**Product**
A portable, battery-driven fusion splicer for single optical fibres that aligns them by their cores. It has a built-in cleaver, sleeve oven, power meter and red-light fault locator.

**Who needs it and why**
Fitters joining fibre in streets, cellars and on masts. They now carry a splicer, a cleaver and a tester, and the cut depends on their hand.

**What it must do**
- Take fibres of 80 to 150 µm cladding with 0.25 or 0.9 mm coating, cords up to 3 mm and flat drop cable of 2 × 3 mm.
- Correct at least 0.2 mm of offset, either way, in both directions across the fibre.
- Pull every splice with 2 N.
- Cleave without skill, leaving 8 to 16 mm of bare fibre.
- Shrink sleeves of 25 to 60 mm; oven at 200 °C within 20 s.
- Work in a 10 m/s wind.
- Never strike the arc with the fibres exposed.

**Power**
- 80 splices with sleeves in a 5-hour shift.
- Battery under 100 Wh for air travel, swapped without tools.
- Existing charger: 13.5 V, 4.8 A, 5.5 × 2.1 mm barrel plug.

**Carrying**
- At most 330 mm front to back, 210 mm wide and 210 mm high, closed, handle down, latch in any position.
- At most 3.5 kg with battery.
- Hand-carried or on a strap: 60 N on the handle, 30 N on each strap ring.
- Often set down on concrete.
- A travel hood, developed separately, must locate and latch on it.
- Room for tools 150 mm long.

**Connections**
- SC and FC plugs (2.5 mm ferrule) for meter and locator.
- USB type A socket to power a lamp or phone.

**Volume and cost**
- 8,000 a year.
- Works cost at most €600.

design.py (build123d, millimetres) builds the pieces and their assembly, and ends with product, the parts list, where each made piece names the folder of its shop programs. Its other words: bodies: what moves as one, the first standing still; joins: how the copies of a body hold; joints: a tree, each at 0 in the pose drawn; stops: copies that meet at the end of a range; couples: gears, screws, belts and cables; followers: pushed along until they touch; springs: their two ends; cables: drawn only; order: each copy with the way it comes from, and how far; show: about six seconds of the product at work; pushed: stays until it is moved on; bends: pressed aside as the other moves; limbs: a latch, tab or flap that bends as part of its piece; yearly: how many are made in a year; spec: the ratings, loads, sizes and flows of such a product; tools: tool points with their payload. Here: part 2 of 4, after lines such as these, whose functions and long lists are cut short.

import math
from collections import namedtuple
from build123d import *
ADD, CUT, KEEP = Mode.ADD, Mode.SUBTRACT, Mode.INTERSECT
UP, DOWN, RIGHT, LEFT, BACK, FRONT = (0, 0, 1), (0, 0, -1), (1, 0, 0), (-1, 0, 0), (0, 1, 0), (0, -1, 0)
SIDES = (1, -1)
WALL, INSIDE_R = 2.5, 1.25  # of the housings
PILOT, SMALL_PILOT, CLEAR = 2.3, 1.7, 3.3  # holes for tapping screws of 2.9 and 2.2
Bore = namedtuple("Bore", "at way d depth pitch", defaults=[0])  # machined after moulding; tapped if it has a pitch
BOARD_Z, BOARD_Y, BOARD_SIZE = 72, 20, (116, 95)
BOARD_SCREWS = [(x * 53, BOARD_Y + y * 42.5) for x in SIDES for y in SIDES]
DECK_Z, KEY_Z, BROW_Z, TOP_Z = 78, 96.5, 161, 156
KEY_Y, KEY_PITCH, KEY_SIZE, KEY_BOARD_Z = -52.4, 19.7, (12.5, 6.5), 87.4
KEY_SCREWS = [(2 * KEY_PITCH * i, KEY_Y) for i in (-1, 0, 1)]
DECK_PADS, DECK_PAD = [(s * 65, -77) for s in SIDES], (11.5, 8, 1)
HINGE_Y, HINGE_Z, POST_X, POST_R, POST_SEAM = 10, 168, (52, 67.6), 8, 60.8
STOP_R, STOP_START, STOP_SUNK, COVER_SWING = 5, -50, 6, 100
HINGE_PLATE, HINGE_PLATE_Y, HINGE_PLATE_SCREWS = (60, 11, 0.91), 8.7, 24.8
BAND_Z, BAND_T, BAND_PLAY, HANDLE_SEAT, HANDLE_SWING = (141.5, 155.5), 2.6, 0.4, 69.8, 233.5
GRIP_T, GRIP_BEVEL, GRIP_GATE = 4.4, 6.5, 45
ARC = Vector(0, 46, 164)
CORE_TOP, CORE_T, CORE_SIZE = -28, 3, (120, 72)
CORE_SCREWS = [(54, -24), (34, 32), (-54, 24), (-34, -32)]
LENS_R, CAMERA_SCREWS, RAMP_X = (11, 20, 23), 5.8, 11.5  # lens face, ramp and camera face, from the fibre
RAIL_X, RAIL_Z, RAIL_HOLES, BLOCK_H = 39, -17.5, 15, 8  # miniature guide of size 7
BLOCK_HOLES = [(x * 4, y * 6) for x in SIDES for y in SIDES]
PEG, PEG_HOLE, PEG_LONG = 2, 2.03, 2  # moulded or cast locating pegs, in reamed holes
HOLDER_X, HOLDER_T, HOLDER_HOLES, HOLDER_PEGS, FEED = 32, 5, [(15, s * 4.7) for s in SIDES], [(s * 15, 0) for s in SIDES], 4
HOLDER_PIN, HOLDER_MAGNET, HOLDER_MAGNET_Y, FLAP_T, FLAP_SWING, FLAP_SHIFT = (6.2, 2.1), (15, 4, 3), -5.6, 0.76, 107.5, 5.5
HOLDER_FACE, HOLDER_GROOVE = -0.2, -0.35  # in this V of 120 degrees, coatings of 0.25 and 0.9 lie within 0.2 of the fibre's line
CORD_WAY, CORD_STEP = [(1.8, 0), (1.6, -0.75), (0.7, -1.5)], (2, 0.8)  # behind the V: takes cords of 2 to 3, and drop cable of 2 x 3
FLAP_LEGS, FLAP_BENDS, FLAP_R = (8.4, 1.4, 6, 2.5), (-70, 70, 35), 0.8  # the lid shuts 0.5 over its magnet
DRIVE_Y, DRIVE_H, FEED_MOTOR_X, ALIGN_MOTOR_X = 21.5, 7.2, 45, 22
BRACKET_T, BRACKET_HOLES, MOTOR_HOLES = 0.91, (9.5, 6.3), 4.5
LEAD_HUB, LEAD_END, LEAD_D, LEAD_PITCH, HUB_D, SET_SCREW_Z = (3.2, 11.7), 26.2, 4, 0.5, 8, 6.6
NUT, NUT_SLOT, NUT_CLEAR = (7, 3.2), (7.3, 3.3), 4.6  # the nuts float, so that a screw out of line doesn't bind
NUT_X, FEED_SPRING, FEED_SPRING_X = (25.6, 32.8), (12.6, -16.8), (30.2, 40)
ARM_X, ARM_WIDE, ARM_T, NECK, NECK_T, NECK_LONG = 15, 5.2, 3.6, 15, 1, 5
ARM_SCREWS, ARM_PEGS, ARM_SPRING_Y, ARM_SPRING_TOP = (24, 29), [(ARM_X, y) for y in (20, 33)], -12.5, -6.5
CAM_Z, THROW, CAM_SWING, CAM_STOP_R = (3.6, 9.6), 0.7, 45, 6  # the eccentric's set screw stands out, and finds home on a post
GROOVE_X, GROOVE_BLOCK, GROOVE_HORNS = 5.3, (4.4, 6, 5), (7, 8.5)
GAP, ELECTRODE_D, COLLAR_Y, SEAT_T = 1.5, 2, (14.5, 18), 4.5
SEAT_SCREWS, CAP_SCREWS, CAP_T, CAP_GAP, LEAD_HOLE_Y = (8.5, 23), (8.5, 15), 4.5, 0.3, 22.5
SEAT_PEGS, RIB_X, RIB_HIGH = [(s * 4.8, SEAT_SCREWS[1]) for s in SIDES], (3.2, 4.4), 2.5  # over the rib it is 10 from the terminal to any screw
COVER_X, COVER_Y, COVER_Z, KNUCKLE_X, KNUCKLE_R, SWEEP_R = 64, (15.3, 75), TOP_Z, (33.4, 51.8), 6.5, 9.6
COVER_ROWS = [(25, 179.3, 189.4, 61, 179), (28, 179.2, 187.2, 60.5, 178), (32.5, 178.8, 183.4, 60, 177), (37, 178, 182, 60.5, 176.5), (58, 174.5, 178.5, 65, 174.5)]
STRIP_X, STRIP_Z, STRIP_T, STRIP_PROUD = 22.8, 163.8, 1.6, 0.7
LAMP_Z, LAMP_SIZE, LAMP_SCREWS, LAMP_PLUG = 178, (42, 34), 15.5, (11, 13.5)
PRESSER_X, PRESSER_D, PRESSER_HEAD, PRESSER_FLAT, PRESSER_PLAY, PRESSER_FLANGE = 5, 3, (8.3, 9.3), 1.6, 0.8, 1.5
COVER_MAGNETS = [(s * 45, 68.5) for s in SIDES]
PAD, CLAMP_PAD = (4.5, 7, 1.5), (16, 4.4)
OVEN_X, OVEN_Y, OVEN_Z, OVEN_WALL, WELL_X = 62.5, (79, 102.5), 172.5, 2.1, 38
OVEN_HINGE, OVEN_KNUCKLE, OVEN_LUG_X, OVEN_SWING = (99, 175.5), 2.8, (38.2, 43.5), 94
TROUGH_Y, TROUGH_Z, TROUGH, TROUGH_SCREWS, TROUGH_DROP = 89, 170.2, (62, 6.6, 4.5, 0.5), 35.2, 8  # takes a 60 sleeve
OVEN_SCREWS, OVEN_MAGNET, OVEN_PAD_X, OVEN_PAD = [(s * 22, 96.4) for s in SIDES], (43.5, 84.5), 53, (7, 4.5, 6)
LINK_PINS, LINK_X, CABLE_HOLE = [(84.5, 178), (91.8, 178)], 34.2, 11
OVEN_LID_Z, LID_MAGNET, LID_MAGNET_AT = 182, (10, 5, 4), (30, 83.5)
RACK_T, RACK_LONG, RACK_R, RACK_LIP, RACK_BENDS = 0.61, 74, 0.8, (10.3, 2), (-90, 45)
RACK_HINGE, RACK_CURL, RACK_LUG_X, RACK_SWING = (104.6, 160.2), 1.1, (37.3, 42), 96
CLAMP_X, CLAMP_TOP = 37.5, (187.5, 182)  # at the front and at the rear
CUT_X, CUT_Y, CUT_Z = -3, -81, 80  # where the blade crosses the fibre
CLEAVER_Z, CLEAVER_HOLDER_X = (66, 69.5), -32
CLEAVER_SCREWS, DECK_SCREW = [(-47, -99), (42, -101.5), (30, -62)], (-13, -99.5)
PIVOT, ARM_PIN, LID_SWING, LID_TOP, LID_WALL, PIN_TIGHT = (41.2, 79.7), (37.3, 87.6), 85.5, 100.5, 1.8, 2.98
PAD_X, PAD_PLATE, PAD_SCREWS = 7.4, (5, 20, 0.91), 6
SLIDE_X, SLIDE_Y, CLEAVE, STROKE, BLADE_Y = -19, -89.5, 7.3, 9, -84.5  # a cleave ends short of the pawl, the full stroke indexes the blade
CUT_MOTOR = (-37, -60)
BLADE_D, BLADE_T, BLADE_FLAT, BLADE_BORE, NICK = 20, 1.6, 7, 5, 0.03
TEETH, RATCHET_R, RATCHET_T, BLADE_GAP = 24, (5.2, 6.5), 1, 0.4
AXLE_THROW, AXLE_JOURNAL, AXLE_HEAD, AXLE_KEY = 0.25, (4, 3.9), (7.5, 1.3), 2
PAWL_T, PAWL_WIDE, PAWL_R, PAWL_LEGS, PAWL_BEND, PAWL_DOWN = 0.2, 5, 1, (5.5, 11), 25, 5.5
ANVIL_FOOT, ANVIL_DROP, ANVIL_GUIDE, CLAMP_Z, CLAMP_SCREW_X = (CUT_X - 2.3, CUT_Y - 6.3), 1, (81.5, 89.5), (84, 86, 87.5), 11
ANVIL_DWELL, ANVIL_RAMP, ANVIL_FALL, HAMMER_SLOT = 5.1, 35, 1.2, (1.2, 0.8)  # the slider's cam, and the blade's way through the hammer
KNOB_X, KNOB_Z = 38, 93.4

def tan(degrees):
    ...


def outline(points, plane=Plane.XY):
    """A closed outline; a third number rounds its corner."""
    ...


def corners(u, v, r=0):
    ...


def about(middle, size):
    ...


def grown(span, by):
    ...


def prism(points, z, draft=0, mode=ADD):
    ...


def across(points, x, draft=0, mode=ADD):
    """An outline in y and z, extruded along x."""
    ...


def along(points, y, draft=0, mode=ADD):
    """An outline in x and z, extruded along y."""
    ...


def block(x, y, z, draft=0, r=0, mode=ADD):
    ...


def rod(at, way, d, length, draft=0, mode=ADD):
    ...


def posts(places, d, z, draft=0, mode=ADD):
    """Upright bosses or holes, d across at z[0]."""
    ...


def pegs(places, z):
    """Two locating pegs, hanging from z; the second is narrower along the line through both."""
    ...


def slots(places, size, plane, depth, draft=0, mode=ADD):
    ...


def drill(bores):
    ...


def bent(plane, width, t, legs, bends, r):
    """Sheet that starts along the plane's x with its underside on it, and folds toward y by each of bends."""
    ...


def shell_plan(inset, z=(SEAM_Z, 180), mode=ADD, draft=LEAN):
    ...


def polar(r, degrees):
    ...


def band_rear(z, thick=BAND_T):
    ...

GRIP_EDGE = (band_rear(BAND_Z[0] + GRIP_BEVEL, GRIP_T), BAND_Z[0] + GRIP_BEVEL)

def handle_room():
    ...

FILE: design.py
def make_handle():
    low, high = BAND_Z
    with BuildPart() as ribs:
        slots([(40 + 7.6 * i, 147.2) for i in range(6)], (2.6, 8), Plane.YZ.offset(-90), 180)
        across([(5, 143, 1), (27.5, 143, 1), (27.5, 149, 1), (16, 155, 3), (8.5, 154, 2), (5, 148.5, 2)], (-90, 90))
        shell_plan(-BAND_PLAY - BAND_T - 0.7, mode=KEEP)
    with BuildPart() as grip:
        with Locations((0, GRIP_T - BAND_T)):
            shell_plan(-BAND_PLAY - BAND_T, BAND_Z)
        across([(95, low), (band_rear(low), low), (2 * GRIP_EDGE[0] - band_rear(low), low + 2 * GRIP_BEVEL), (115, high), (95, high)], (-90, 90), mode=KEEP)
        y, z = GRIP_EDGE
        block(about(GRIP_GATE, 9), (y - 2, y), (z, z + 2.2))  # a flat for the gate
    with BuildPart() as handle:
        shell_plan(-BAND_PLAY - BAND_T, (low, high))
        shell_plan(-BAND_PLAY - BAND_T, (high, 180), draft=1)
        across([(0.5, low, 1), (130, low), (130, high), (26, high), (14, HINGE_Z + 7.6, 6), (2.6, HINGE_Z + 7.6, 6), (2.6, 152, 3), (0.5, 148, 2)], (-90, 90), mode=KEEP)
        add([*ribs.solids(), grip.part])
        add(handle_room(), mode=CUT)
        rod((-75, HINGE_Y, HINGE_Z), RIGHT, 4.2, 150, mode=CUT)
        for s in SIDES:
            rod((s * HANDLE_SEAT, HINGE_Y, HINGE_Z), (s, 0, 0), 7.2, 3, mode=CUT)
    return handle.part

def make_key():
    with BuildPart() as key:
        slots([(0, 0)], KEY_SIZE, Plane.XY.offset(KEY_Z - WALL), WALL + 1.6, 1)
        fillet(key.edges().group_by(Axis.Z)[-1], 0.7)
        # a flange, two soft feet and a stem that ends 0.3 over the switch
        flange, board = KEY_Z - WALL - 1.2, KEY_BOARD_Z + 1.6
        slots([(0, 0)], (14, 7.6), Plane.XY.offset(flange), 1.2)
        posts([(s * 5.6, 0) for s in SIDES], 1.9, (flange, board), 1)
        posts([(0, 0)], 4, (flange, board + 2.8), 1)
    return key.part


def flat(size, r, holes=(), d=0):
    with BuildPart() as piece:
        block(about(0, size[0]), about(0, size[1]), (0, size[2]), r=r)
        if holes:
            posts(holes, d, (0, size[2]), mode=CUT)
    return piece.part


def make_hinge_plate():
    return flat(HINGE_PLATE, 1, [(s * HINGE_PLATE_SCREWS, 0) for s in SIDES], CLEAR)


def make_deck_pad():
    return flat(DECK_PAD, 1)


def make_pad():
    return flat(PAD, 0.5)


def make_main_board():
    return flat((*BOARD_SIZE, 1.6), 2, [(x, y - BOARD_Y) for x, y in BOARD_SCREWS], 3.2)


KEY_BOARD_SIZE, KEY_BOARD_Y, KEY_PLUG = (118, 14), KEY_Y + 3, (-KEY_PITCH, 3.6)


def make_key_board():
    return flat((*KEY_BOARD_SIZE, 1.6), 1, [(x, y - KEY_BOARD_Y) for x, y in KEY_SCREWS], 2.4)


def make_lamp_board():
    return flat((*LAMP_SIZE, 1.6), 2, [(s * LAMP_SCREWS, 0) for s in SIDES], 2.4)


# ---------------------------------------------------------------- wind cover

def roof_points(row, drop=0):
    _, front, crown, knee, rear = row
    return [(13, 150), (13, front - 1.2 - drop), (28.5, crown - 1.6 - drop, 10), (knee, crown - drop, 8), (77, rear - 1.3 - drop), (77, 150)]


def cover_body(wall=0, sunk=0):
    drop, last = 1.15 * wall + sunk, COVER_ROWS[-1]
    section = lambda row, x, lower=0: outline(roof_points(row, drop + lower), Plane.YZ.offset(x - 0.3 * wall * (x > 0)))
    shoulder = 6.3 - 0.7 * wall
    with BuildPart() as body:
        loft([section(COVER_ROWS[0], 0), section(COVER_ROWS[0], COVER_ROWS[0][0])], ruled=True)
        loft([section(row, row[0]) for row in COVER_ROWS[:4]])
        loft([section(row, row[0]) for row in COVER_ROWS[3:]], ruled=True)
        loft([section(last, last[0] + shoulder * math.sin(a), shoulder * (1 - math.cos(a)) + 0.5 * math.sin(a)) for a in (0, 0.35, 0.7, 1.05, 1.4)])
        front, rear, side, post = COVER_Y[0] + wall, COVER_Y[1] - wall, COVER_X - wall, KNUCKLE_X[1] - wall
        prism([(-5, front), (post, front), (post, front + 3.5), (side, front + 3.5), (side, rear, 4 - wall), (-5, rear)], (COVER_Z, 195), 1, KEEP)
    return body.part


def cover_room():
    with BuildPart() as room:
        add(cover_body(WALL))
        walls = room.faces().filter_by(lambda f: abs(f.normal_at().Z) < 0.05)
        fillet(walls.edges().filter_by(lambda e: e.center().X > 1 and e.center().Z > COVER_Z + 1), INSIDE_R)
    return room.part


def knuckle_plan(inset, z, mode=ADD):
    block(grown(KNUCKLE_X, -inset), (0, 24), z, 1, mode=mode)


def knuckle_room():
    with BuildPart() as room:
        across([(HINGE_Y - 4.4, 150), (HINGE_Y - 4.1, HINGE_Z + 2.6, 2), (17, 176), (23, 176), (23, 150)], (30, 55))
        knuckle_plan(3, (COVER_Z, 185), KEEP)
        block((KNUCKLE_X[1] - STOP_SUNK - 4.3, 55), about(polar(STOP_R, STOP_START)[0], 4.2), (177, 150), 0.6, mode=CUT)  # a rib for the stop pin
    return room.part


def strip_face(out, width, mode=ADD):
    """All under the cover's crown, grown by out."""
    _, low, *top = roof_points(COVER_ROWS[0])[:5]
    with BuildSketch(Plane.YZ, mode=Mode.PRIVATE) as section:
        add(outline([(COVER_Y[0], 150), (COVER_Y[0] + 0.4, low[1] + 1.7), *top, (77, 150)]))
        offset(amount=out, kind=Kind.INTERSECTION)
    extrude(section.sketch, width / 2, both=True, mode=mode)


def strip_reliefs(mode=ADD):
    """Behind the side edges of the strip's front, so that the mould shuts there at 3 degrees."""
    for s in SIDES:
        block((s * (STRIP_X - 2), s * 50), (COVER_Y[0] + 0.5, 20), (STRIP_Z, COVER_ROWS[0][1]), 3, mode=mode)


def make_cover_strip(half=STRIP_X, plate=True):
    with BuildPart() as strip:
        strip_face(STRIP_PROUD, 60)
        strip_face(STRIP_PROUD - STRIP_T, 60, CUT)
        block(about(0, 2 * half), (10, 58 + half - STRIP_X), (STRIP_Z - half + STRIP_X, 195), 0.5, mode=KEEP)
        if plate:  # the seat of the name plate
            slope = Plane((0, 44, COVER_ROWS[0][2] - 0.5), RIGHT, (0, -1.6, COVER_ROWS[0][3] - 28.5))
            extrude(outline(corners(about(0, 39), about(0, 24), 3), slope), 2, mode=CUT)
            strip_reliefs(CUT)
    return strip.part


GUIDE_NOTCH = [(ARC.Y + s * y, z) for s in SIDES for y, z in [(9.3, COVER_Z - 1), (6.3, 163.4), (5, 163.6), (4.6, 166.6)][::s]]
KNUCKLE_Z = HINGE_Z - KNUCKLE_R  # below it the front skirt leans in, behind the brow
SKIRT_FOOT = [(COVER_Y[0] + 2 * (KNUCKLE_Z - COVER_Z) * tan(1), COVER_Z), (COVER_Y[0] + (KNUCKLE_Z - COVER_Z) * tan(1), KNUCKLE_Z)]
COVER_BORES = [b for s in SIDES for b in (Bore((s * KNUCKLE_X[1], HINGE_Y, HINGE_Z), (-s, 0, 0), 4.1, 19.5), Bore((s * KNUCKLE_X[1], *polar(STOP_R, STOP_START)), (-s, 0, 0), 2, STOP_SUNK + 0.8, 0.4))]


def front_notch():
    """Passes the front electrode as the cover swings. Its roof is an arc about the hinge, and ends below the shell's brow, which shuts out the wind."""
    with BuildPart() as notch:
        along([(-13, COVER_Z - 1), (13, COVER_Z - 1), (12.5, 164), (-12.5, 164)], (14, 18.4))
        rod((-20, HINGE_Y, HINGE_Z), RIGHT, 2 * SWEEP_R, 40, mode=CUT)
    return notch.part


def make_wind_cover(drilled=True):
    with BuildPart() as knuckle:
        rod((30, HINGE_Y, HINGE_Z), RIGHT, 2 * KNUCKLE_R, 25)
        across([polar(KNUCKLE_R, -90), (22, KNUCKLE_Z), (22, 177.5), (16.5, 178.4), polar(KNUCKLE_R, 118)], (30, 55))
        knuckle_plan(0, (COVER_Z, 185), KEEP)
    with BuildPart() as panel:  # the shallow panel on the wing
        prism([(33, 35, 1), (39, 28, 1), (56, 23, 1), (56, 66, 3), (44, 66, 1), (33, 57, 1)], (195, 170), 1)
        add(cover_body(sunk=0.4), mode=CUT)
    with BuildPart() as cover:
        add([cover_body(), knuckle.part])
        add([cover_room(), knuckle_room(), panel.part], mode=CUT)
        across([(14, COVER_Z), *SKIRT_FOOT, (14, KNUCKLE_Z)], (-5, 55), mode=CUT)
        across(GUIDE_NOTCH, (58, 70), mode=CUT)
        posts([(LAMP_SCREWS, ARC.Y)], 4.6, (LAMP_Z, 187), -1)
        posts([(LAMP_SCREWS, ARC.Y)], SMALL_PILOT, (LAMP_Z, 185.5), mode=CUT)
        posts(COVER_MAGNETS[:1], 6.6, (COVER_Z, 177), -0.6)
        block((42, 48), (70.5, 73), (COVER_Z, 175), -0.6)
        posts(COVER_MAGNETS[:1], 4.05, (COVER_Z, COVER_Z + 2), mode=CUT)
        posts(COVER_MAGNETS[:1], 3.2, (COVER_Z, 174.5), 0.6, CUT)
        mirror(about=Plane.YZ)
        add(make_cover_strip(STRIP_X + 0.15, plate=False), mode=CUT)
        add(front_notch(), mode=CUT)
        if drilled:
            drill(COVER_BORES)
    return cover.part


PRESSER_TOP = LAMP_Z - 1.6 - ARC.Z


def make_presser_guide():
    """About the arc."""
    places, floor = [(s * PRESSER_X, 0) for s in SIDES], PRESSER_HEAD[0] - PRESSER_PLAY
    with BuildPart() as guide:
        block(about(0, 2 * LAMP_SCREWS + 6), about(0, 7), (PRESSER_TOP, PRESSER_TOP - PRESSER_FLANGE), 1, 2)
        posts(places, 6.7, (PRESSER_TOP, 3), 1)
        posts(places, 4.7, (PRESSER_TOP, floor), 1, CUT)
        posts(places, PRESSER_D + 0.2, (floor, 3), mode=CUT)
        posts([(s * LAMP_SCREWS, 0) for s in SIDES], 2.4, (PRESSER_TOP, 3), mode=CUT)
    return guide.part


def make_presser():
    """It comes straight down, and holds the fibre in the groove with 0.025 N."""
    with BuildPart() as presser:
        posts([(0, 0)], PRESSER_D, (0, PRESSER_HEAD[0]))
        fillet(presser.edges().group_by(Axis.Z)[0], 0.5)
        posts([(0, 0)], 4.2, PRESSER_HEAD)
        split(bisect_by=Plane.YZ.offset(PRESSER_FLAT), keep=Keep.BOTTOM)  # keeps the gate's vestige off the guide
        posts([(0, 0)], 1.8, (PRESSER_HEAD[1], PRESSER_TOP - PRESSER_PLAY), 2)
    return presser.part


# ---------------------------------------------------------------- splicing core: drawn about the arc, the right half turned round for the left

DRIVE_Z, ARM_Z = CORE_TOP + DRIVE_H, about(-NECK, ARM_T)
FEED_DRIVE = Plane((FEED_MOTOR_X, DRIVE_Y, DRIVE_Z), FRONT, LEFT)
ALIGN_DRIVE = Plane((ALIGN_MOTOR_X, -DRIVE_Y, DRIVE_Z), FRONT, LEFT)
SIGHT = Plane((0, 0, 0), RIGHT, (0, -1, 1))  # the camera looks along z

def foot_holes(drive):
    return [drive.from_local_coords((s * BRACKET_HOLES[0], -DRIVE_H, -BRACKET_HOLES[1])) for s in SIDES]


def twice(bores):
    half = lambda v: Vector(v).rotate(Axis.Z, 180)
    return bores + [b._replace(at=half(b.at), way=half(b.way)) for b in bores]


def m2(at, depth, way=DOWN):
    return Bore(at, way, 2, depth, 0.4)


def peg_holes(places, z, depth=PEG_LONG + 1.5):
    return [Bore((*p, z), DOWN, PEG_HOLE, depth) for p in places]


CORE_MILLED = twice([m2((RAIL_X + s * RAIL_HOLES, 0, RAIL_Z), 5) for s in SIDES] + [m2(p, CORE_T + 0.8) for p in foot_holes(FEED_DRIVE) + foot_holes(ALIGN_DRIVE)])
CORE_BORES = twice([*(m2((ARM_X, y, ARM_Z[0]), 5.5) for y in ARM_SCREWS), m2((ARM_X, ARM_SPRING_Y, ARM_Z[0] - 1.5), 5.5),
                    *(m2((s * SEAT_SCREWS[0], SEAT_SCREWS[1], -SEAT_T), 4.2) for s in SIDES), *peg_holes(ARM_PEGS, ARM_Z[0]), *peg_holes(SEAT_PEGS, -SEAT_T, 6),
                    *(Bore(SIGHT.from_local_coords((x, 0, -LENS_R[1])), -SIGHT.z_dir, d, 6) for x, d in ((0, 7.7), (CAMERA_SCREWS, 1.8), (-CAMERA_SCREWS, 1.8))),
                    Bore((FEED_SPRING_X[1] + 2.8, *FEED_SPRING), LEFT, 2, 4)])
STOCK, RAIL_EDGE, PAD_EDGE, ARM_PAD_Y, TOWER_Y, BOND = 0.4, 3.5, 12, (17, 35.4), (19.2, 26), (-46, 31)
CORE_BORES.append(m2((*BOND, CORE_TOP), CORE_T + 0.8))


def camera_room():
    under = LENS_R[2] * math.sqrt(2)
    with BuildPart() as room:
        across([(under + CORE_TOP - CORE_T, CORE_TOP - CORE_T), (under - 9, -9), (43, -9), (45, CORE_TOP - CORE_T)], (-12, 12))
        block((-9, 9), (0, 50), (CORE_TOP - CORE_T, 0), 2.5, mode=KEEP)
    return room.part


def make_main_base(machined=True):
    ramp, bottom, stock = LENS_R[1] * math.sqrt(2), CORE_TOP - CORE_T, 0 if machined else STOCK
    nut_low = (-HOLDER_T - CORE_TOP) * tan(1.5)
    with BuildPart() as half:
        across([(ramp + CORE_TOP, CORE_TOP), (26.8, CORE_TOP), (TOWER_Y[1], STOCK - SEAT_T), (TOWER_Y[0], STOCK - SEAT_T), (19, 19 - ramp)], (-15, 15))
        block(about(0, 2 * RAMP_X + 0.6), (-5, 40), (CORE_TOP, stock - SEAT_T), 2, mode=KEEP)
        # seats of rail and flexure, milled with the tower's top; the rail lies against two lugs
        block(about(RAIL_X, 40.6), about(0, 6.4), (CORE_TOP, RAIL_Z + STOCK), 2, 1)
        for s in SIDES:
            block(about(RAIL_X + s * RAIL_HOLES, 6), (1, 6), (CORE_TOP, RAIL_Z + 1), 2, 1)
        block((18.5, 60), (-4, RAIL_EDGE - stock), (RAIL_Z + stock, 0), mode=CUT)
        block((10, 18.2), ARM_PAD_Y, (CORE_TOP, ARM_Z[0] + STOCK), 2, 1)
        block((PAD_EDGE, 19), grown(ARM_PAD_Y, 1), (ARM_Z[0] + stock, 0), mode=CUT)
        block((10, 18.2), about(ARM_SPRING_Y, 6), (CORE_TOP, ARM_Z[0] - 1.5), 2, 1)
        # the eccentric's two stops, the carriage's two, and the seat of its spring
        turn = math.radians(CAM_SWING)
        reach = CAM_STOP_R * math.sin(turn) + math.cos(turn) - (DRIVE_H - CAM_STOP_R * math.cos(turn) + math.sin(turn)) * tan(2)
        for s in SIDES:
            block(about(ALIGN_MOTOR_X - SET_SCREW_Z, 4), (s * reach - DRIVE_Y, s * (reach + 2.6) - DRIVE_Y), (CORE_TOP, CORE_TOP + 5), 2, 0.6)
        block((NUT_X[1] - nut_low, NUT_X[1] + 2.5), (10, 15), (CORE_TOP, -21), 1.5, 0.8)
        block((NUT_X[0] - FEED - 2.5, NUT_X[0] - FEED + nut_low), (10, 15), (CORE_TOP, -21), 1.5, 0.8)
        block((FEED_SPRING_X[1] - 0.3, FEED_SPRING_X[1] + 3), (9.4, 15.4), (CORE_TOP, -13.5), 1.5, 0.8)
    with BuildPart() as base:
        block(about(0, CORE_SIZE[0] + 0.4), about(0, CORE_SIZE[1]), (bottom, CORE_TOP), 2, 4)
        with PolarLocations(0, 2):
            add(half.solids())
            add(camera_room(), mode=CUT)
        posts(CORE_SCREWS, 3.5, (CORE_TOP, bottom), 2, CUT)
        posts([(0, s * LEAD_HOLE_Y) for s in SIDES], 3.4, (STOCK - SEAT_T, -10.5), 2.5, CUT)
        if machined:
            drill(CORE_MILLED + CORE_BORES)
    return base.part


NUT_STEP = [(12.6, -4), (13.4, -12.5), (50, -12.5), (50, -4)]  # the nut's arm steps down beside the holder
CARRIAGE_BORES = [*(m2((HOLDER_X + x, y, -HOLDER_T), 5.3) for x, y in HOLDER_HOLES), *peg_holes([(HOLDER_X + x, y) for x, y in HOLDER_PEGS], -HOLDER_T, 6),
                  Bore((NUT_X[1], DRIVE_Y, DRIVE_Z), LEFT, NUT_CLEAR, 8.5), Bore((NUT_X[1], *FEED_SPRING), LEFT, 4.2, NUT_X[1] - FEED_SPRING_X[0])]


def make_carriage(drilled=True):
    under, holes = RAIL_Z + BLOCK_H, [(RAIL_X + x, y) for x, y in BLOCK_HOLES]
    with BuildPart() as carriage:
        block(NUT_X, (8.5, 27.2), (-HOLDER_T, DRIVE_Z - 4.5), 1.5, 0.8)
        across(NUT_STEP, (20, 40), mode=CUT)
        block(about(sum(NUT_X) / 2, NUT_SLOT[1]), about(DRIVE_Y, NUT_SLOT[0] - 0.1), (DRIVE_Z + 4.4, DRIVE_Z - 5), -1, mode=CUT)
        block(about(HOLDER_X, 37), about(0, 18.4), (-HOLDER_T, under), 2, 1.5)
        block((35, 48), (8, 10.6), (-HOLDER_T, under - 1.5), 2, 0.6)  # a shoulder for the guide block's datum side
        block((34, 49), about(0, 17), (under, under - 2), mode=CUT)
        posts(holes, 4.3, (-HOLDER_T, under + 2), 2, CUT)
        posts(holes, 2.3, (under + 2, under), mode=CUT)
        if drilled:
            drill(CARRIAGE_BORES)
    return carriage.part


def holder_bores(tail, shift):
    return [Bore((s * 12.4 - tail * shift, *HOLDER_PIN), (-s, 0, 0), 2, 5) for s in SIDES]


def make_fibre_holder(tail=-1, shift=0, drilled=True):
    """The cleaver's, about the middle of the fibre's line; the cord leaves toward tail. On the splicer's two the lid is shifted toward the nose."""
    lid, holes = -tail * shift, [(tail * x, y) for x, y in HOLDER_HOLES]
    with BuildPart() as holder:
        block(about(0, 37), (-8.6, 9.8), (-HOLDER_T, HOLDER_FACE), 2, 1)
        for s in SIDES:
            block((lid + s * 8.8, lid + s * 12.4), (3.4, 9.5), (HOLDER_FACE, 4.4), 2, 0.6)
        fillet(holder.edges().group_by(Axis.Z)[-1], 0.4)
        block(about(lid, 18), (8.2, 9.5), (HOLDER_FACE, 2.6), 2)
        block((-tail * 18.2, -tail * 16.4), about(0, 5.6), (HOLDER_FACE, 0.8), 2)  # a fork leads the fibre into the V
        across([(-2.6, HOLDER_GROOVE + 2.6 * tan(30)), (0, HOLDER_GROOVE), (2.6, HOLDER_GROOVE + 2.6 * tan(30))], (-20, 20), mode=CUT)
        across([(s * y, z) for s in SIDES for y, z in CORD_WAY[::s]], (lid + tail * CORD_STEP[0], tail * 20), mode=CUT)
        block(about(lid, HOLDER_MAGNET[0] + 0.1), about(HOLDER_MAGNET_Y, HOLDER_MAGNET[1] + 0.1), (HOLDER_FACE, HOLDER_FACE - HOLDER_MAGNET[2]), mode=CUT)
        posts(holes, 4.5, (-2.2, 0), -2, CUT)  # DIN 974 for M2
        posts(holes, 2.3, (-2.2, -HOLDER_T), mode=CUT)
        pegs(HOLDER_PEGS[::-tail], -HOLDER_T)
        if drilled:
            drill(holder_bores(tail, shift))
    return holder.part


def make_right_holder():
    return make_fibre_holder(1, FLAP_SHIFT)


def make_left_holder():
    return make_fibre_holder(-1, FLAP_SHIFT)


FLAP_WIDE, FLAP_CURL = 17, 1.1


def make_holder_lid():
    """About its pin."""
    with BuildPart() as lid:
        bent(Plane((0, 0, FLAP_CURL), FRONT, LEFT), FLAP_WIDE, FLAP_T, FLAP_LEGS, FLAP_BENDS, FLAP_R)
        bent(Plane((0, 0, FLAP_CURL), BACK, RIGHT), FLAP_WIDE, FLAP_T, (0, 0), (-270,), FLAP_CURL)
    return lid.part


def make_clamp_pad():
    """The low step presses a fibre's coating, the high one a cord."""
    half, top = CLAMP_PAD[0] / 2, HOLDER_PIN[1] + FLAP_CURL
    with BuildPart() as pad:
        block((-half, half), about(0, CLAMP_PAD[1]), (top, HOLDER_FACE), 2, 0.5)
        along([(CORD_STEP[0] - 0.5, -1), (CORD_STEP[0], CORD_STEP[1]), (half, CORD_STEP[1]), (half, -1)], (-3, 3), mode=CUT)
    return pad.part


def make_flexure():
    with BuildPart() as arm:
        block(about(ARM_X, ARM_WIDE), (-DRIVE_Y - 3, 35), ARM_Z, 1, 1)
        posts([(ARM_X, ARM_SPRING_Y)], 6.4, ARM_Z, 1)
        block((GROOVE_X - 2.3, ARM_X), about(0, 8.8), ARM_Z, 1)
        block(about(GROOVE_X, 4.4), about(0, 8.6), (ARM_Z[1], 1.5 - GROOVE_BLOCK[2]), 1)
        block((0, 10), about(0, GROOVE_BLOCK[1] + 0.1), (-GROOVE_BLOCK[2], 0), mode=CUT)
        slots([(NECK, z) for z in ARM_Z], (NECK_LONG, ARM_T - NECK_T), Plane.YZ.offset(10), 10, mode=CUT)
        pegs(ARM_PEGS, ARM_Z[0])
        posts([(ARM_X, y) for y in ARM_SCREWS], 2.2, ARM_Z, mode=CUT)
        posts([(ARM_X, ARM_SPRING_Y)], 2.6, ARM_Z, mode=CUT)
    return arm.part


def make_electrode_seat():
    with BuildPart() as piece:
        prism([(s * x, y, r) for s in SIDES for x, y, r in [(6.2, 8, 1), (6.2, 10.5, 0), (11.5, 10.5, 1.5), (11.5, 26, 1.5)][::s]], (-SEAT_T, 0), 1)
        block(about(0, 2 * RIB_X[1]), (8.2, 25.7), (0, RIB_HIGH), 1)
        block(about(0, 2 * RIB_X[0]), (7, 24.5), (RIB_HIGH, 0), 1, mode=CUT)
        rod((0, 7, 0), BACK, ELECTRODE_D, 9, mode=CUT)
        block((-2.2, 2.2), (COLLAR_Y[0], LEAD_HOLE_Y + 1.6), (0, -2.2), mode=CUT)
        posts([(0, LEAD_HOLE_Y)], 3, (-2.2, -SEAT_T), mode=CUT)
        posts([(s * SEAT_SCREWS[0], SEAT_SCREWS[1]) for s in SIDES], 2.2, (0, -SEAT_T), mode=CUT)
        posts([(s * CAP_SCREWS[0], CAP_SCREWS[1]) for s in SIDES], 3, (0, -SEAT_T), mode=CUT)
        pegs(SEAT_PEGS, -SEAT_T)
    return piece.part


def rib_room(mode=ADD):
    block(about(0, 2 * RIB_X[1] + 0.5), (7, 27), (0, RIB_HIGH + CAP_GAP), 1, mode=mode)


def make_electrode_cap():
    with BuildPart() as cap:
        prism([(s * x, y, r) for s in SIDES for x, y, r in [(6.1, 8, 1), (6.1, 11.5, 0), (11.3, 11.5, 1.5), (11.3, 19, 1.5), (6.1, 19, 0), (6.1, 25.8, 1)][::s]], (CAP_GAP, CAP_T), 2)
        rib_room(CUT)
        block(about(0, 2 * RIB_X[0] - 0.3), (8.15, 24), (RIB_HIGH + CAP_GAP, CAP_GAP), 1)
        rod((0, 7, 0), BACK, ELECTRODE_D, 9, mode=CUT)
        block((-2.2, 2.2), (COLLAR_Y[0], LEAD_HOLE_Y + 1.6), (0, 2.2), mode=CUT)
        posts([(s * CAP_SCREWS[0], CAP_SCREWS[1]) for s in SIDES], 2.4, (0, CAP_T), mode=CUT)
    return cap.part


BRACKET_UP, BRACKET_FOOT = (15, 12), (25, 10)


def make_motor_bracket():
    """About the middle of the motor's face, the shaft along z."""
    t = BRACKET_T
    with BuildPart() as bracket:
        bent(Plane((0, -DRIVE_H, -BRACKET_FOOT[1]), UP, LEFT), BRACKET_UP[0], t, (BRACKET_FOOT[1] - t, BRACKET_UP[1] - 2 * t), (90,), t)
        along(corners(about(0, BRACKET_FOOT[0]), (-BRACKET_FOOT[1], -2.6), 1), (-DRIVE_H, t - DRIVE_H))
        posts([(0, 0)], 4.1, (0, t), mode=CUT)
        posts([(s * MOTOR_HOLES, 0) for s in SIDES], 1.8, (0, t), mode=CUT)
        drill(Bore((s * BRACKET_HOLES[0], -DRIVE_H, -BRACKET_HOLES[1]), BACK, 2.3, t) for s in SIDES)
    return bracket.part


SHAFT_D, SHAFT_BORE, SHAFT_LONG, LEAD_RELIEF = 3, 3.03, 10, (3.2, 1.3)
SET_SCREW = m2((0, -HUB_D / 2, SET_SCREW_Z), 3.6, BACK)


def make_lead_screw():
    with BuildPart() as screw:
        posts([(0, 0)], HUB_D, LEAD_HUB)
        posts([(0, 0)], LEAD_RELIEF[0], (LEAD_HUB[1], LEAD_HUB[1] + LEAD_RELIEF[1]))
        posts([(0, 0)], LEAD_D, (LEAD_HUB[1] + LEAD_RELIEF[1], LEAD_END))  # M4 x 0.5
        chamfer(screw.edges().group_by(Axis.Z)[-1], 0.4)
        posts([(0, 0)], SHAFT_BORE, (LEAD_HUB[0], SHAFT_LONG + 0.1), mode=CUT)
        posts([(0, 0)], SHAFT_D - 0.1, (LEAD_HUB[0], SHAFT_LONG + 0.6), mode=CUT)
        drill([SET_SCREW])
    return screw.part


def make_eccentric():
    with BuildPart() as cam:
        posts([(-THROW, 0)], HUB_D, CAM_Z)
        posts([(0, 0)], SHAFT_BORE, CAM_Z, mode=CUT)
        drill([SET_SCREW])
    return cam.part


# ---------------------------------------------------------------- oven

FIBRE_WAY = [(TROUGH_Y + s * y, OVEN_Z + z) for s in SIDES for y, z in [(2.3, 0), (1.9, 3.8)][::s]]  # passes a cord of 3
OVEN_BORES = [b for s in SIDES for b in (Bore((s * OVEN_LUG_X[1], *OVEN_HINGE), (-s, 0, 0), 2.5, 6.3, 0.45), Bore((s * RACK_LUG_X[1], *RACK_HINGE), (-s, 0, 0), 1.98, 6))]


def oven_plan(x, z, mode=ADD):
    prism([(x, OVEN_Y[0]), (OVEN_X, OVEN_Y[0], 7), (OVEN_X, OVEN_Y[1], 1.5), (x, OVEN_Y[1])], z, 1, mode)


def oven_room():
    with BuildPart() as room:
        prism([(WELL_X + 2, 81.2), (57.8, 81.2, 3), (57.8, 100.3), (WELL_X + 2, 100.3)], (TOP_Z, OVEN_Z - 2.8), 1)
        fillet(room.edges() - room.edges().group_by(Axis.Z)[0], OVEN_WALL / 2)
    return room.part


def make_oven_body(drilled=True):
    y, z = OVEN_HINGE
    with BuildPart() as rack_lug:
        u, v = RACK_HINGE
        across([(u - 3, TOP_Z), (u + 2.8, TOP_Z), (u + 2.65, v + 2.8, 2.6), (u - 3, v + 2.8)], (30, 50))
        block(RACK_LUG_X, (90, 110), (TOP_Z, 170), 1, mode=KEEP)
    with BuildPart() as lug:
        across([(y - 3.2, OVEN_Z - 1), (y + 3.1, OVEN_Z - 1), (y + 3, z + 3, 2.9), (y - 3, z + 3, 2.9)], (30, 50))
        block(OVEN_LUG_X, (90, 110), (OVEN_Z - 1, 185), 1, mode=KEEP)
    with BuildPart() as well:
        block((-5, WELL_X), grown(OVEN_Y, -OVEN_WALL), (OVEN_Z, TOP_Z + 2.2), 1, 1.4)
        fillet(well.edges().group_by(Axis.Z)[0], OVEN_WALL / 2)
    with BuildPart() as body:
        oven_plan(-5, (TOP_Z, OVEN_Z))
        block((-5, RACK_LUG_X[0] + 1), (OVEN_Y[1] - 1, u + 2.8), (TOP_Z, v - 2), 1)  # the rack lies on this sill
        fillet(body.edges().filter_by(Axis.X).sort_by_distance((0, OVEN_Y[1], v - 2))[0], OVEN_WALL / 2)
        split(bisect_by=Plane.YZ)
        add([lug.part, rack_lug.part])
        block((57.2, 59.5), about(TROUGH_Y, 6.8), (OVEN_Z, OVEN_Z + 3), 2)  # a fork centres the fibre
        across([(TROUGH_Y + s * w, OVEN_Z + h) for s in SIDES for w, h in [(0.5, 0), (2.4, 3)][::s]], (55, 61), mode=CUT)
        add([oven_room(), well.part], mode=CUT)
        extrude(outline([(85.3, 1), (86, -14, 9), (99.6, -14), (100, 1)], Plane((60.1, 0, OVEN_Z), BACK, (1, 0, tan(1)))), 6, mode=CUT)
        block((TROUGH_SCREWS - 2.6, WELL_X + 1), about(TROUGH_Y, 5.2), (TOP_Z + 2, TROUGH_Z - TROUGH_DROP), 1)
        posts([(TROUGH_SCREWS, TROUGH_Y)], 1.8, (TROUGH_Z - TROUGH_DROP, TOP_Z), mode=CUT)
        posts(OVEN_SCREWS[:1], CLEAR, (TOP_Z, TOP_Z + 2.2), mode=CUT)
        posts([OVEN_MAGNET], 4.05, (OVEN_Z, OVEN_Z - 2), mode=CUT)
        mirror(about=Plane.YZ)
        posts([(0, TROUGH_Y)], CABLE_HOLE, (TOP_Z, TOP_Z + 2.2), mode=CUT)
        if drilled:
            drill(OVEN_BORES)
    return body.part


def oven_side(front, rear):
    y, z = OVEN_HINGE
    return [(75, OVEN_Z), (y + OVEN_KNUCKLE, OVEN_Z, z - OVEN_Z), (y + OVEN_KNUCKLE - 0.1, rear, 1.5), (75, front)]


CLAMP_GRIP = [(40, 179.4), (60, 179.4, 0.5), (53, 184.2, 4), (40, 184.2)]


def oven_clamp_room():
    with BuildPart() as room:
        prism([(39.6, 82.6), (60, 82.6, 3.5), (60, 99.6), (46.2, 99.6), (46.2, 92.8), (39.6, 92.8)], (OVEN_Z, 190), 1)
        across([(75, OVEN_Z), (102, OVEN_Z), (102, CLAMP_TOP[1] - 2.2), (75, CLAMP_TOP[0] - 2.2)], (30, 70), mode=KEEP)
        block((36, OVEN_LUG_X[1] + 0.5), (94.8, 105), (OVEN_Z, OVEN_HINGE[1] + 4), 3)
    return room.part


def oven_clamp_bores(s):
    return [Bore((s * OVEN_X, *OVEN_HINGE), (-s, 0, 0), 3.1, 19.5), *(Bore((s * CLAMP_X, *p), (s, 0, 0), 2.1, 3.2) for p in LINK_PINS)]


def make_right_clamp(drilled=True):
    """Open, its finger lies across the fibre's way; the taut fibre presses it down, and lid and clamps fall shut."""
    y, z = OVEN_HINGE
    with BuildPart() as finger:
        across([(y - 2.8, OVEN_Z + 1), (y + 0.4, OVEN_Z + 1), (y - 0.9, z - 12.8, 0.7), (y - 2.5, z - 12.8, 0.7)], (58, 64))
        block((60.4, OVEN_X - 0.1), (90, 105), (OVEN_Z + 1, 160), 0.8, mode=KEEP)
    with BuildPart() as clamp:
        oven_plan(CLAMP_X, (OVEN_Z, 190))
        across(oven_side(*CLAMP_TOP), (30, 70), mode=KEEP)
        add(oven_clamp_room(), mode=CUT)
        along(CLAMP_GRIP, (OVEN_Y[0] - 1, OVEN_Y[0] + 2), mode=CUT)
        block((39.8, 54), (OVEN_Y[0] + 0.8, OVEN_Y[0] + 2.2), (181.3, 182.2))
        add(finger.part)
        block((44, 56), (90, 92), (186, 183.7), mode=CUT)
        block(about(OVEN_PAD_X, 7), about(TROUGH_Y, 3.6), (OVEN_Z + OVEN_PAD[2] - 0.3, 183), -1)
        posts([OVEN_MAGNET], 6.4, (OVEN_Z, 184.2), -0.6)
        posts([OVEN_MAGNET], 4.05, (OVEN_Z, OVEN_Z + 2), mode=CUT)
        posts([OVEN_MAGNET], 3, (OVEN_Z, 183), 0.6, CUT)
        across(FIBRE_WAY, (30, 70), mode=CUT)
        if drilled:
            drill(oven_clamp_bores(1))
    return clamp.part


def make_left_clamp(drilled=True):
    return mirror(make_right_clamp(drilled), Plane.YZ)


OVEN_LID_X = 37.2
OVEN_LID_BORES = [Bore((s * OVEN_LID_X, *p), (-s, 0, 0), 2.1, 3.5) for s in SIDES for p in LINK_PINS]


def oven_lid_room():
    with BuildPart() as room:
        block(about(0, 2 * OVEN_LID_X - 3.6), (OVEN_Y[0] + 2.2, 100.5), (OVEN_Z, OVEN_LID_Z - 2), 1)
    return room.part

def make_oven_lid(drilled=True):
    with BuildPart() as lid:
        block(about(0, 2 * OVEN_LID_X), (OVEN_Y[0] + 0.3, 110), (OVEN_Z, 190), 1)
        across(oven_side(OVEN_LID_Z, OVEN_LID_Z), (-40, 40), mode=KEEP)
        add(oven_lid_room(), mode=CUT)
        block((-22, 22), (80, 82.2), (OVEN_LID_Z, OVEN_LID_Z + 4), 3, 0.8)
        for s in SIDES:
            block(about(s * LID_MAGNET_AT[0], LID_MAGNET[0] + 0.2), about(LID_MAGNET_AT[1], LID_MAGNET[1] + 0.2), (OVEN_LID_Z, OVEN_LID_Z - 0.8), mode=CUT)
        across(FIBRE_WAY, (-40, 40), mode=CUT)
        if drilled:
            drill(OVEN_LID_BORES)
    return lid.part


def make_oven_pad():
    return flat(OVEN_PAD, 0.5)


TROUGH_LEGS = (TROUGH[2] - 2 * TROUGH[3], TROUGH[1] - 4 * TROUGH[3], TROUGH[2] - 2 * TROUGH[3])
TROUGH_FOOT, TROUGH_SIDE = (TROUGH[0] / 2, TROUGH_DROP - 3 * TROUGH[3], 4.9), TROUGH[0] - 2


def make_trough():
    """Thin; its legs give as it grows, and keep the screws out of the sleeve's bed."""
    _, wide, high, t = TROUGH
    with BuildPart() as trough:
        bent(Plane((0, 0, 0), RIGHT, FRONT), TROUGH_LEGS[1], t, TROUGH_FOOT, (-90, 90), t)
        mirror(about=Plane.YZ)
        bent(Plane((0, -wide / 2, high), DOWN, RIGHT), TROUGH_SIDE, t, TROUGH_LEGS, (90, 90), t)
        posts([(s * TROUGH_SCREWS, 0) for s in SIDES], 2.4, (-TROUGH_DROP, t - TROUGH_DROP), mode=CUT)
    return trough.part


RACK_LEGS = (OVEN_LID_Z - RACK_HINGE[1] - RACK_R, *RACK_LIP)


def make_cooling_rack():
    """About its hinge. Folded, its lip lies on the oven's lid; folded out, the sleeves lie against the lip."""
    with BuildPart() as rack:
        bent(Plane((0, RACK_CURL, 0), UP, LEFT), RACK_LONG, RACK_T, RACK_LEGS, RACK_BENDS, RACK_R)
        bent(Plane((0, RACK_CURL, 0), DOWN, RIGHT), RACK_LONG, RACK_T, (0, 0), (-270,), RACK_CURL)
    return rack.part


# ---------------------------------------------------------------- cleaver

CUT_DRIVE = Plane((*CUT_MOTOR, CLEAVER_Z[0] - DRIVE_H), LEFT, FRONT)
CUT_RAIL = Plane((SLIDE_X, SLIDE_Y + STROKE / 2, CLEAVER_Z[0] - 0.5), BACK, DOWN)
PAD_Z, BLADE_Z = CUT_Z - PAD[2] - PAD_PLATE[2], CUT_Z + NICK - BLADE_D / 2
PAD_SCREW_PLACES = [(CUT_X + x * PAD_X, CUT_Y + y * PAD_SCREWS) for x in SIDES for y in SIDES]
SLIDER_Z, SLIDER_NUT = (CUT_RAIL.origin.Z - BLOCK_H - 3, CUT_RAIL.origin.Z - BLOCK_H), (-87.6, -81.2)
BIN_X, BIN_WALL, BIN_FLOOR, BIN_MAGNET = (9, 35), 1.2, CLEAVER_Z[1] - 1.5, (22, CUT_Y)
PAWL_TIP = Vector(CUT_X + BLADE_T + 0.15 + PAWL_WIDE / 2, BLADE_Y + STROKE + PAWL_DOWN * tan(180 / TEETH) + PAWL_T / 2, BLADE_Z - PAWL_DOWN)
PAWL_FOOT = PAWL_TIP + Vector(0, PAWL_LEGS[0] / 2, -PAWL_R) + Vector(0, PAWL_LEGS[1], PAWL_R).rotate(Axis.X, -PAWL_BEND)  # at its screw
CLEAVER_BORES = [*(m2((*p, PAD_Z), 5) for p in PAD_SCREW_PLACES), *(m2((CLEAVER_HOLDER_X - x, CUT_Y + y, CUT_Z - HOLDER_T), 4.5) for x, y in HOLDER_HOLES),
                 *peg_holes([(CLEAVER_HOLDER_X + x, CUT_Y + y) for x, y in HOLDER_PEGS], CUT_Z - HOLDER_T), m2(PAWL_FOOT, 4.8, UP),
                 m2((*DECK_SCREW, DECK_Z - WALL), 4.5), *(m2(p, 4.4, UP) for p in foot_holes(CUT_DRIVE)),
                 *(m2(CUT_RAIL.from_local_coords((s * RAIL_HOLES, 0, 0)), 4.8, UP) for s in SIDES), Bore((PIVOT[0], CUT_Y - 11.2, PIVOT[1]), BACK, PIN_TIGHT, 24)]


def key_way(mode=ADD):
    """With the bin lifted out and the blade under the fibre, a key turns the blade's axle through here, or the axle is drawn back to change the blade."""
    block((CUT_X + 4, BIN_X[0] + 1.4), about(CUT_Y, AXLE_HEAD[0] + 1), (CLEAVER_Z[0], BLADE_Z + 4.2), 3, mode=mode)


def make_cleaver_base(drilled=True):
    under, top = CLEAVER_Z
    with BuildPart() as lugs:
        x, z = PIVOT
        along([(x - 3.6, top), (x + 3.6, top), (x + 3.1, z + 3.2, 3), (x - 3.1, z + 3.2, 3)], about(CUT_Y, 30))
        block((30, 50), about(CUT_Y, 22.6), (top, 90), 1.5, mode=KEEP)
        block((30, 50), about(CUT_Y, 15), (85, top), 2.5, mode=CUT)
    with BuildPart() as base:
        prism([(-52, -106, 3), (48, -106, 3), (48, -57.5, 3), (-20, -57.5, 3), (-20, -49, 2), (-52, -49, 3)], CLEAVER_Z, 2)
        add(lugs.solids())
        block(about(SLIDE_X, 7.5), about(CUT_RAIL.origin.Y, 40), (under, CUT_RAIL.origin.Z), 5)
        for s in SIDES:
            block(about(CUT_X + s * PAD_X, 5.4), about(CUT_Y, 21), (top, PAD_Z), 2, 1)
        for x, _ in HOLDER_PEGS:
            block(about(CLEAVER_HOLDER_X + x, 5), about(CUT_Y, 16), (top, CUT_Z - HOLDER_T), 2, 1)
        posts([DECK_SCREW], 5.6, (top, DECK_Z - WALL), 2)
        block(about(CUT_X, 9.3), (-102, -64), (top, under), 2, 1, CUT)
        block(grown(BIN_X, -0.6), about(CUT_Y, 20.8), (top, BIN_FLOOR), 2, 1, CUT)
        posts([BIN_MAGNET], 7.5, (under, BIN_FLOOR - 4), 2)
        posts([BIN_MAGNET], 4.05, (BIN_FLOOR, BIN_FLOOR - 2), mode=CUT)
        block(about(PAWL_FOOT.X, 5.4), about(PAWL_FOOT.Y, 5.4), (under, PAWL_FOOT.Z), 2, 1)
        posts(CLEAVER_SCREWS, 3.5, (top, under), 2, CUT)
        key_way(CUT)
        # the slider's two stops
        for y in ((SLIDER_NUT[0] - 2.5, SLIDER_NUT[0] + 0.3), (SLIDER_NUT[1] + STROKE - 0.3, SLIDER_NUT[1] + STROKE + 2.5)):
            block((-45.5, -41.6), y, (under, 60), 1.5, 0.8)
        if drilled:
            drill(CLEAVER_BORES)
    return base.part


AXLE_Y, AXLE_LOCK = BLADE_Y - AXLE_THROW, (CUT_X - 2.2, BLADE_Z + 6)
SLIDER_BORES = [Bore((CUT_X, AXLE_Y, BLADE_Z), LEFT, AXLE_JOURNAL[0] + 0.03, 6.5), m2((AXLE_LOCK[0], AXLE_Y, AXLE_LOCK[1]), 5),
                Bore((CUT_MOTOR[0], SLIDER_NUT[1], CUT_DRIVE.origin.Z), FRONT, NUT_CLEAR, 8)]


def make_blade_slider(drilled=True):
    """Its wall's top is the cam that holds the anvil up until the blade has passed.."""
    y, cam, face, foot = about(SLIDE_Y, 22), CUT_Z - 1, CUT_X - 0.3, ANVIL_FOOT[1]
    with BuildPart() as slider:
        across([(y[0], SLIDER_Z[0]), (y[1], SLIDER_Z[0]), (y[1] - 0.6, AXLE_LOCK[1]), (foot + 1.1, AXLE_LOCK[1]), (foot + 1, cam), (foot - ANVIL_DWELL, cam),
                (foot - ANVIL_DWELL - ANVIL_FALL / tan(ANVIL_RAMP), cam - ANVIL_FALL), (y[0] + 0.6, cam - ANVIL_FALL)], (-12, face))
        along([(face - 4.25, 50), (face + 1, 50), (face + 1, 82), (face - 3.75, 82)], (-110, -70), mode=KEEP)
        rod((face, BLADE_Y, BLADE_Z), RIGHT, 9, 0.3)
        prism([(face, y[0]), (face, y[1]), (SLIDE_X - 9, y[1]), (-31, SLIDER_NUT[1]), (-31, SLIDER_NUT[0]), (SLIDE_X - 9, y[0])], SLIDER_Z)
        block((-45, -30.5), SLIDER_NUT, (SLIDER_Z[0], 63.3), 1.5, 0.8)
        block(about(CUT_MOTOR[0], NUT_SLOT[0] - 0.1), about(sum(SLIDER_NUT) / 2, NUT_SLOT[1]), (SLIDER_Z[0], 63.3), -1, mode=CUT)
        posts([(SLIDE_X + y, SLIDE_Y + x) for x, y in BLOCK_HOLES], 2.3, SLIDER_Z, mode=CUT)
        if drilled:
            drill(SLIDER_BORES)
    return slider.part


def make_blade():
    with BuildPart() as blade:
        revolve(outline([(0, 0), (BLADE_D / 2, 0), (BLADE_FLAT, BLADE_T), (0, BLADE_T)], Plane.XZ), Axis.Z)
        prism([tuple(Vector(r, 0).rotate(Axis.Z, 360 * (i + 0.5) / TEETH))[:2] for i in range(TEETH) for r in RATCHET_R[::-1]], (BLADE_T, BLADE_T + RATCHET_T))
        posts([(0, 0)], BLADE_BORE, (0, BLADE_T + RATCHET_T), mode=CUT)
    return blade.part


AXLE_SEAT = (BLADE_BORE - 0.02, BLADE_T + RATCHET_T + BLADE_GAP)


def make_blade_axle():
    """An eccentric that sets the blade's height by 0.25 each way. Its own set screw locks it, and the blade turns on it against a wave washer."""
    top = AXLE_SEAT[1] + AXLE_HEAD[1]
    with BuildPart() as axle:
        posts([(-AXLE_THROW, 0)], AXLE_JOURNAL[0], (-AXLE_JOURNAL[1], 0))
        posts([(0, 0)], AXLE_SEAT[0], (0, AXLE_SEAT[1]))
        posts([(0, 0)], AXLE_HEAD[0], (AXLE_SEAT[1], top))
        with BuildSketch(Pos(-AXLE_THROW, 0)):
            RegularPolygon(AXLE_KEY / 2, 6, major_radius=False)
        extrude(amount=top, both=True, mode=CUT)
    return axle.part


def make_pawl():
    """About its screw, with x toward the ratchet."""
    with BuildPart() as pawl:
        bent(Plane((-PAWL_LEGS[0] / 2, 0, -PAWL_T), RIGHT, FRONT), PAWL_WIDE, PAWL_T, PAWL_LEGS, (PAWL_BEND,), PAWL_R)
        posts([(0, 0)], 2.2, (0, -PAWL_T), mode=CUT)
    return pawl.part


def make_pad_plate():
    return flat(PAD_PLATE, 1, [(0, s * PAD_SCREWS) for s in SIDES], 2.2)


LID_EDGE = [(-20, 85), (15, 85), (33.5, 83, 8), (38.2, 76, 3.6), (44.9, 76, 3.6), (44.9, 81.5), (50, 81.5), (50, 60), (-20, 60)]


def cleaver_lid_body(wall=0):
    with BuildPart() as body:
        half = [(-16.9 + wall, 11.5 - wall, 3 - wall), (14, 11.5 - wall), (34, 13.5 - wall), (55, 13.5 - wall)]
        prism([(x, CUT_Y + s * y, *r) for s in SIDES for x, y, *r in half[::s]], (70, 105), 1)
        along([(-20, 70), (47 - wall, 70), (42.4 - wall, 92 - wall, 3.5 - wall), (15, LID_TOP - wall), (-14.6 + 0.4 * wall, LID_TOP - wall), (-20, LID_TOP - 5.4 - 1.4 * wall)], (-110, -60), mode=KEEP)
        if not wall:
            across([(CUT_Y + s * y, z) for s in SIDES for y, z in [(20, 60), (20, LID_TOP - 10.6), (9.3, LID_TOP + 0.1)][::s]], (-20, 60), mode=KEEP)
    return body.part


LID_BORES = [Bore((x, CUT_Y - 13.5, z), BACK, d, 27.8) for (x, z), d in ((PIVOT, 3.1), (ARM_PIN, PIN_TIGHT))] + [
    m2((CLAMP_SCREW_X, CUT_Y, CLAMP_Z[2]), 6, UP), Bore((KNOB_X, CUT_Y, KNOB_Z), DOWN, 2.5, 3.6, 0.45)]
ANVIL_Z = (ANVIL_GUIDE[1] + ANVIL_DROP, ANVIL_GUIDE[1] + ANVIL_DROP + 2)


def make_cleaver_lid(drilled=True):
    with BuildPart() as skin:  # the raised lines on its back
        for s in SIDES:
            prism([(14, CUT_Y + s * 9), (21, CUT_Y + s * 3.5), (39, CUT_Y + s * 7.5), (39, CUT_Y + s * 8.5), (21.3, CUT_Y + s * 4.6), (14.8, CUT_Y + s * 9.6)], (85, 105))
        block((22.5, 23.5), about(CUT_Y, 5), (85, 105))
        add(cleaver_lid_body().moved(Pos(0, 0, -0.35)), mode=CUT)
    with BuildPart() as lid:
        add(cleaver_lid_body())
        add(cleaver_lid_body(LID_WALL), mode=CUT)
        along(LID_EDGE, (-110, -60), mode=CUT)
        block((40, 50), about(CUT_Y, 23.2), (70, 84.5), 1, mode=CUT)
        add(skin.solids(), mode=CUT)
        block((-13, 11.5), about(CUT_Y, 15), (LID_TOP, LID_TOP - 0.4), r=2, mode=CUT)
        rod((-32, CUT_Y - 15, 90.5), BACK, 32, 30, mode=CUT)  # a scoop for the finger
        block(about(KNOB_X, 5), about(CUT_Y, 9), (96, KNOB_Z), 2, 2, CUT)
        posts([(KNOB_X, CUT_Y)], 5.5, (90.9, 92.5), -2)
        posts([(KNOB_X, CUT_Y)], 4.6, (92, KNOB_Z), 2)
        posts([(CLAMP_SCREW_X, CUT_Y)], 4.6, (CLAMP_Z[2], LID_TOP - 1), -1.5)
        posts([ANVIL_FOOT], 2, (95.5, LID_TOP - 1), -2)
        if drilled:
            drill(LID_BORES)
    return lid.part


CLAMP_BORES = [Bore((ARM_PIN[0], CUT_Y - 3, ARM_PIN[1]), BACK, 3.1, 7.5)]
CLAMP_MAGNET_Z = PAD_Z + PAD_PLATE[2] + 2.35  # 0.35 over the heads of the pad screws


def make_clamp_arm(drilled=True):
    low, parting, high = CLAMP_Z
    with BuildPart() as arm:
        for head, tail in ((high, ARM_PIN[1] + 2.7), (low, ARM_PIN[1] - 2.7)):
            block((-14, 14), about(CUT_Y, 18), (parting, head), 2, 1.5)
            block((13.8, ARM_PIN[0] + 2.7), about(CUT_Y, 5), (parting, tail), 2)
        for s in SIDES:
            block(about(CUT_X + s * PAD_X, 5.8), about(CUT_Y, 17.8), (low, CUT_Z + PAD[2]), 2, 1)
        for z in ANVIL_GUIDE:
            posts([ANVIL_FOOT], 5, (parting, z), 2)
        posts(PAD_SCREW_PLACES, 4.05, (CUT_Z + PAD[2], CLAMP_MAGNET_Z + 2), mode=CUT)
        posts([ANVIL_FOOT], 2.6, ANVIL_GUIDE, mode=CUT)
        posts([(CUT_X, CUT_Y)], 3.3, (low, high), mode=CUT)
        posts([(CLAMP_SCREW_X, CUT_Y)], 2.3, (low, high), mode=CUT)
        if drilled:
            drill(CLAMP_BORES)
    return arm.part
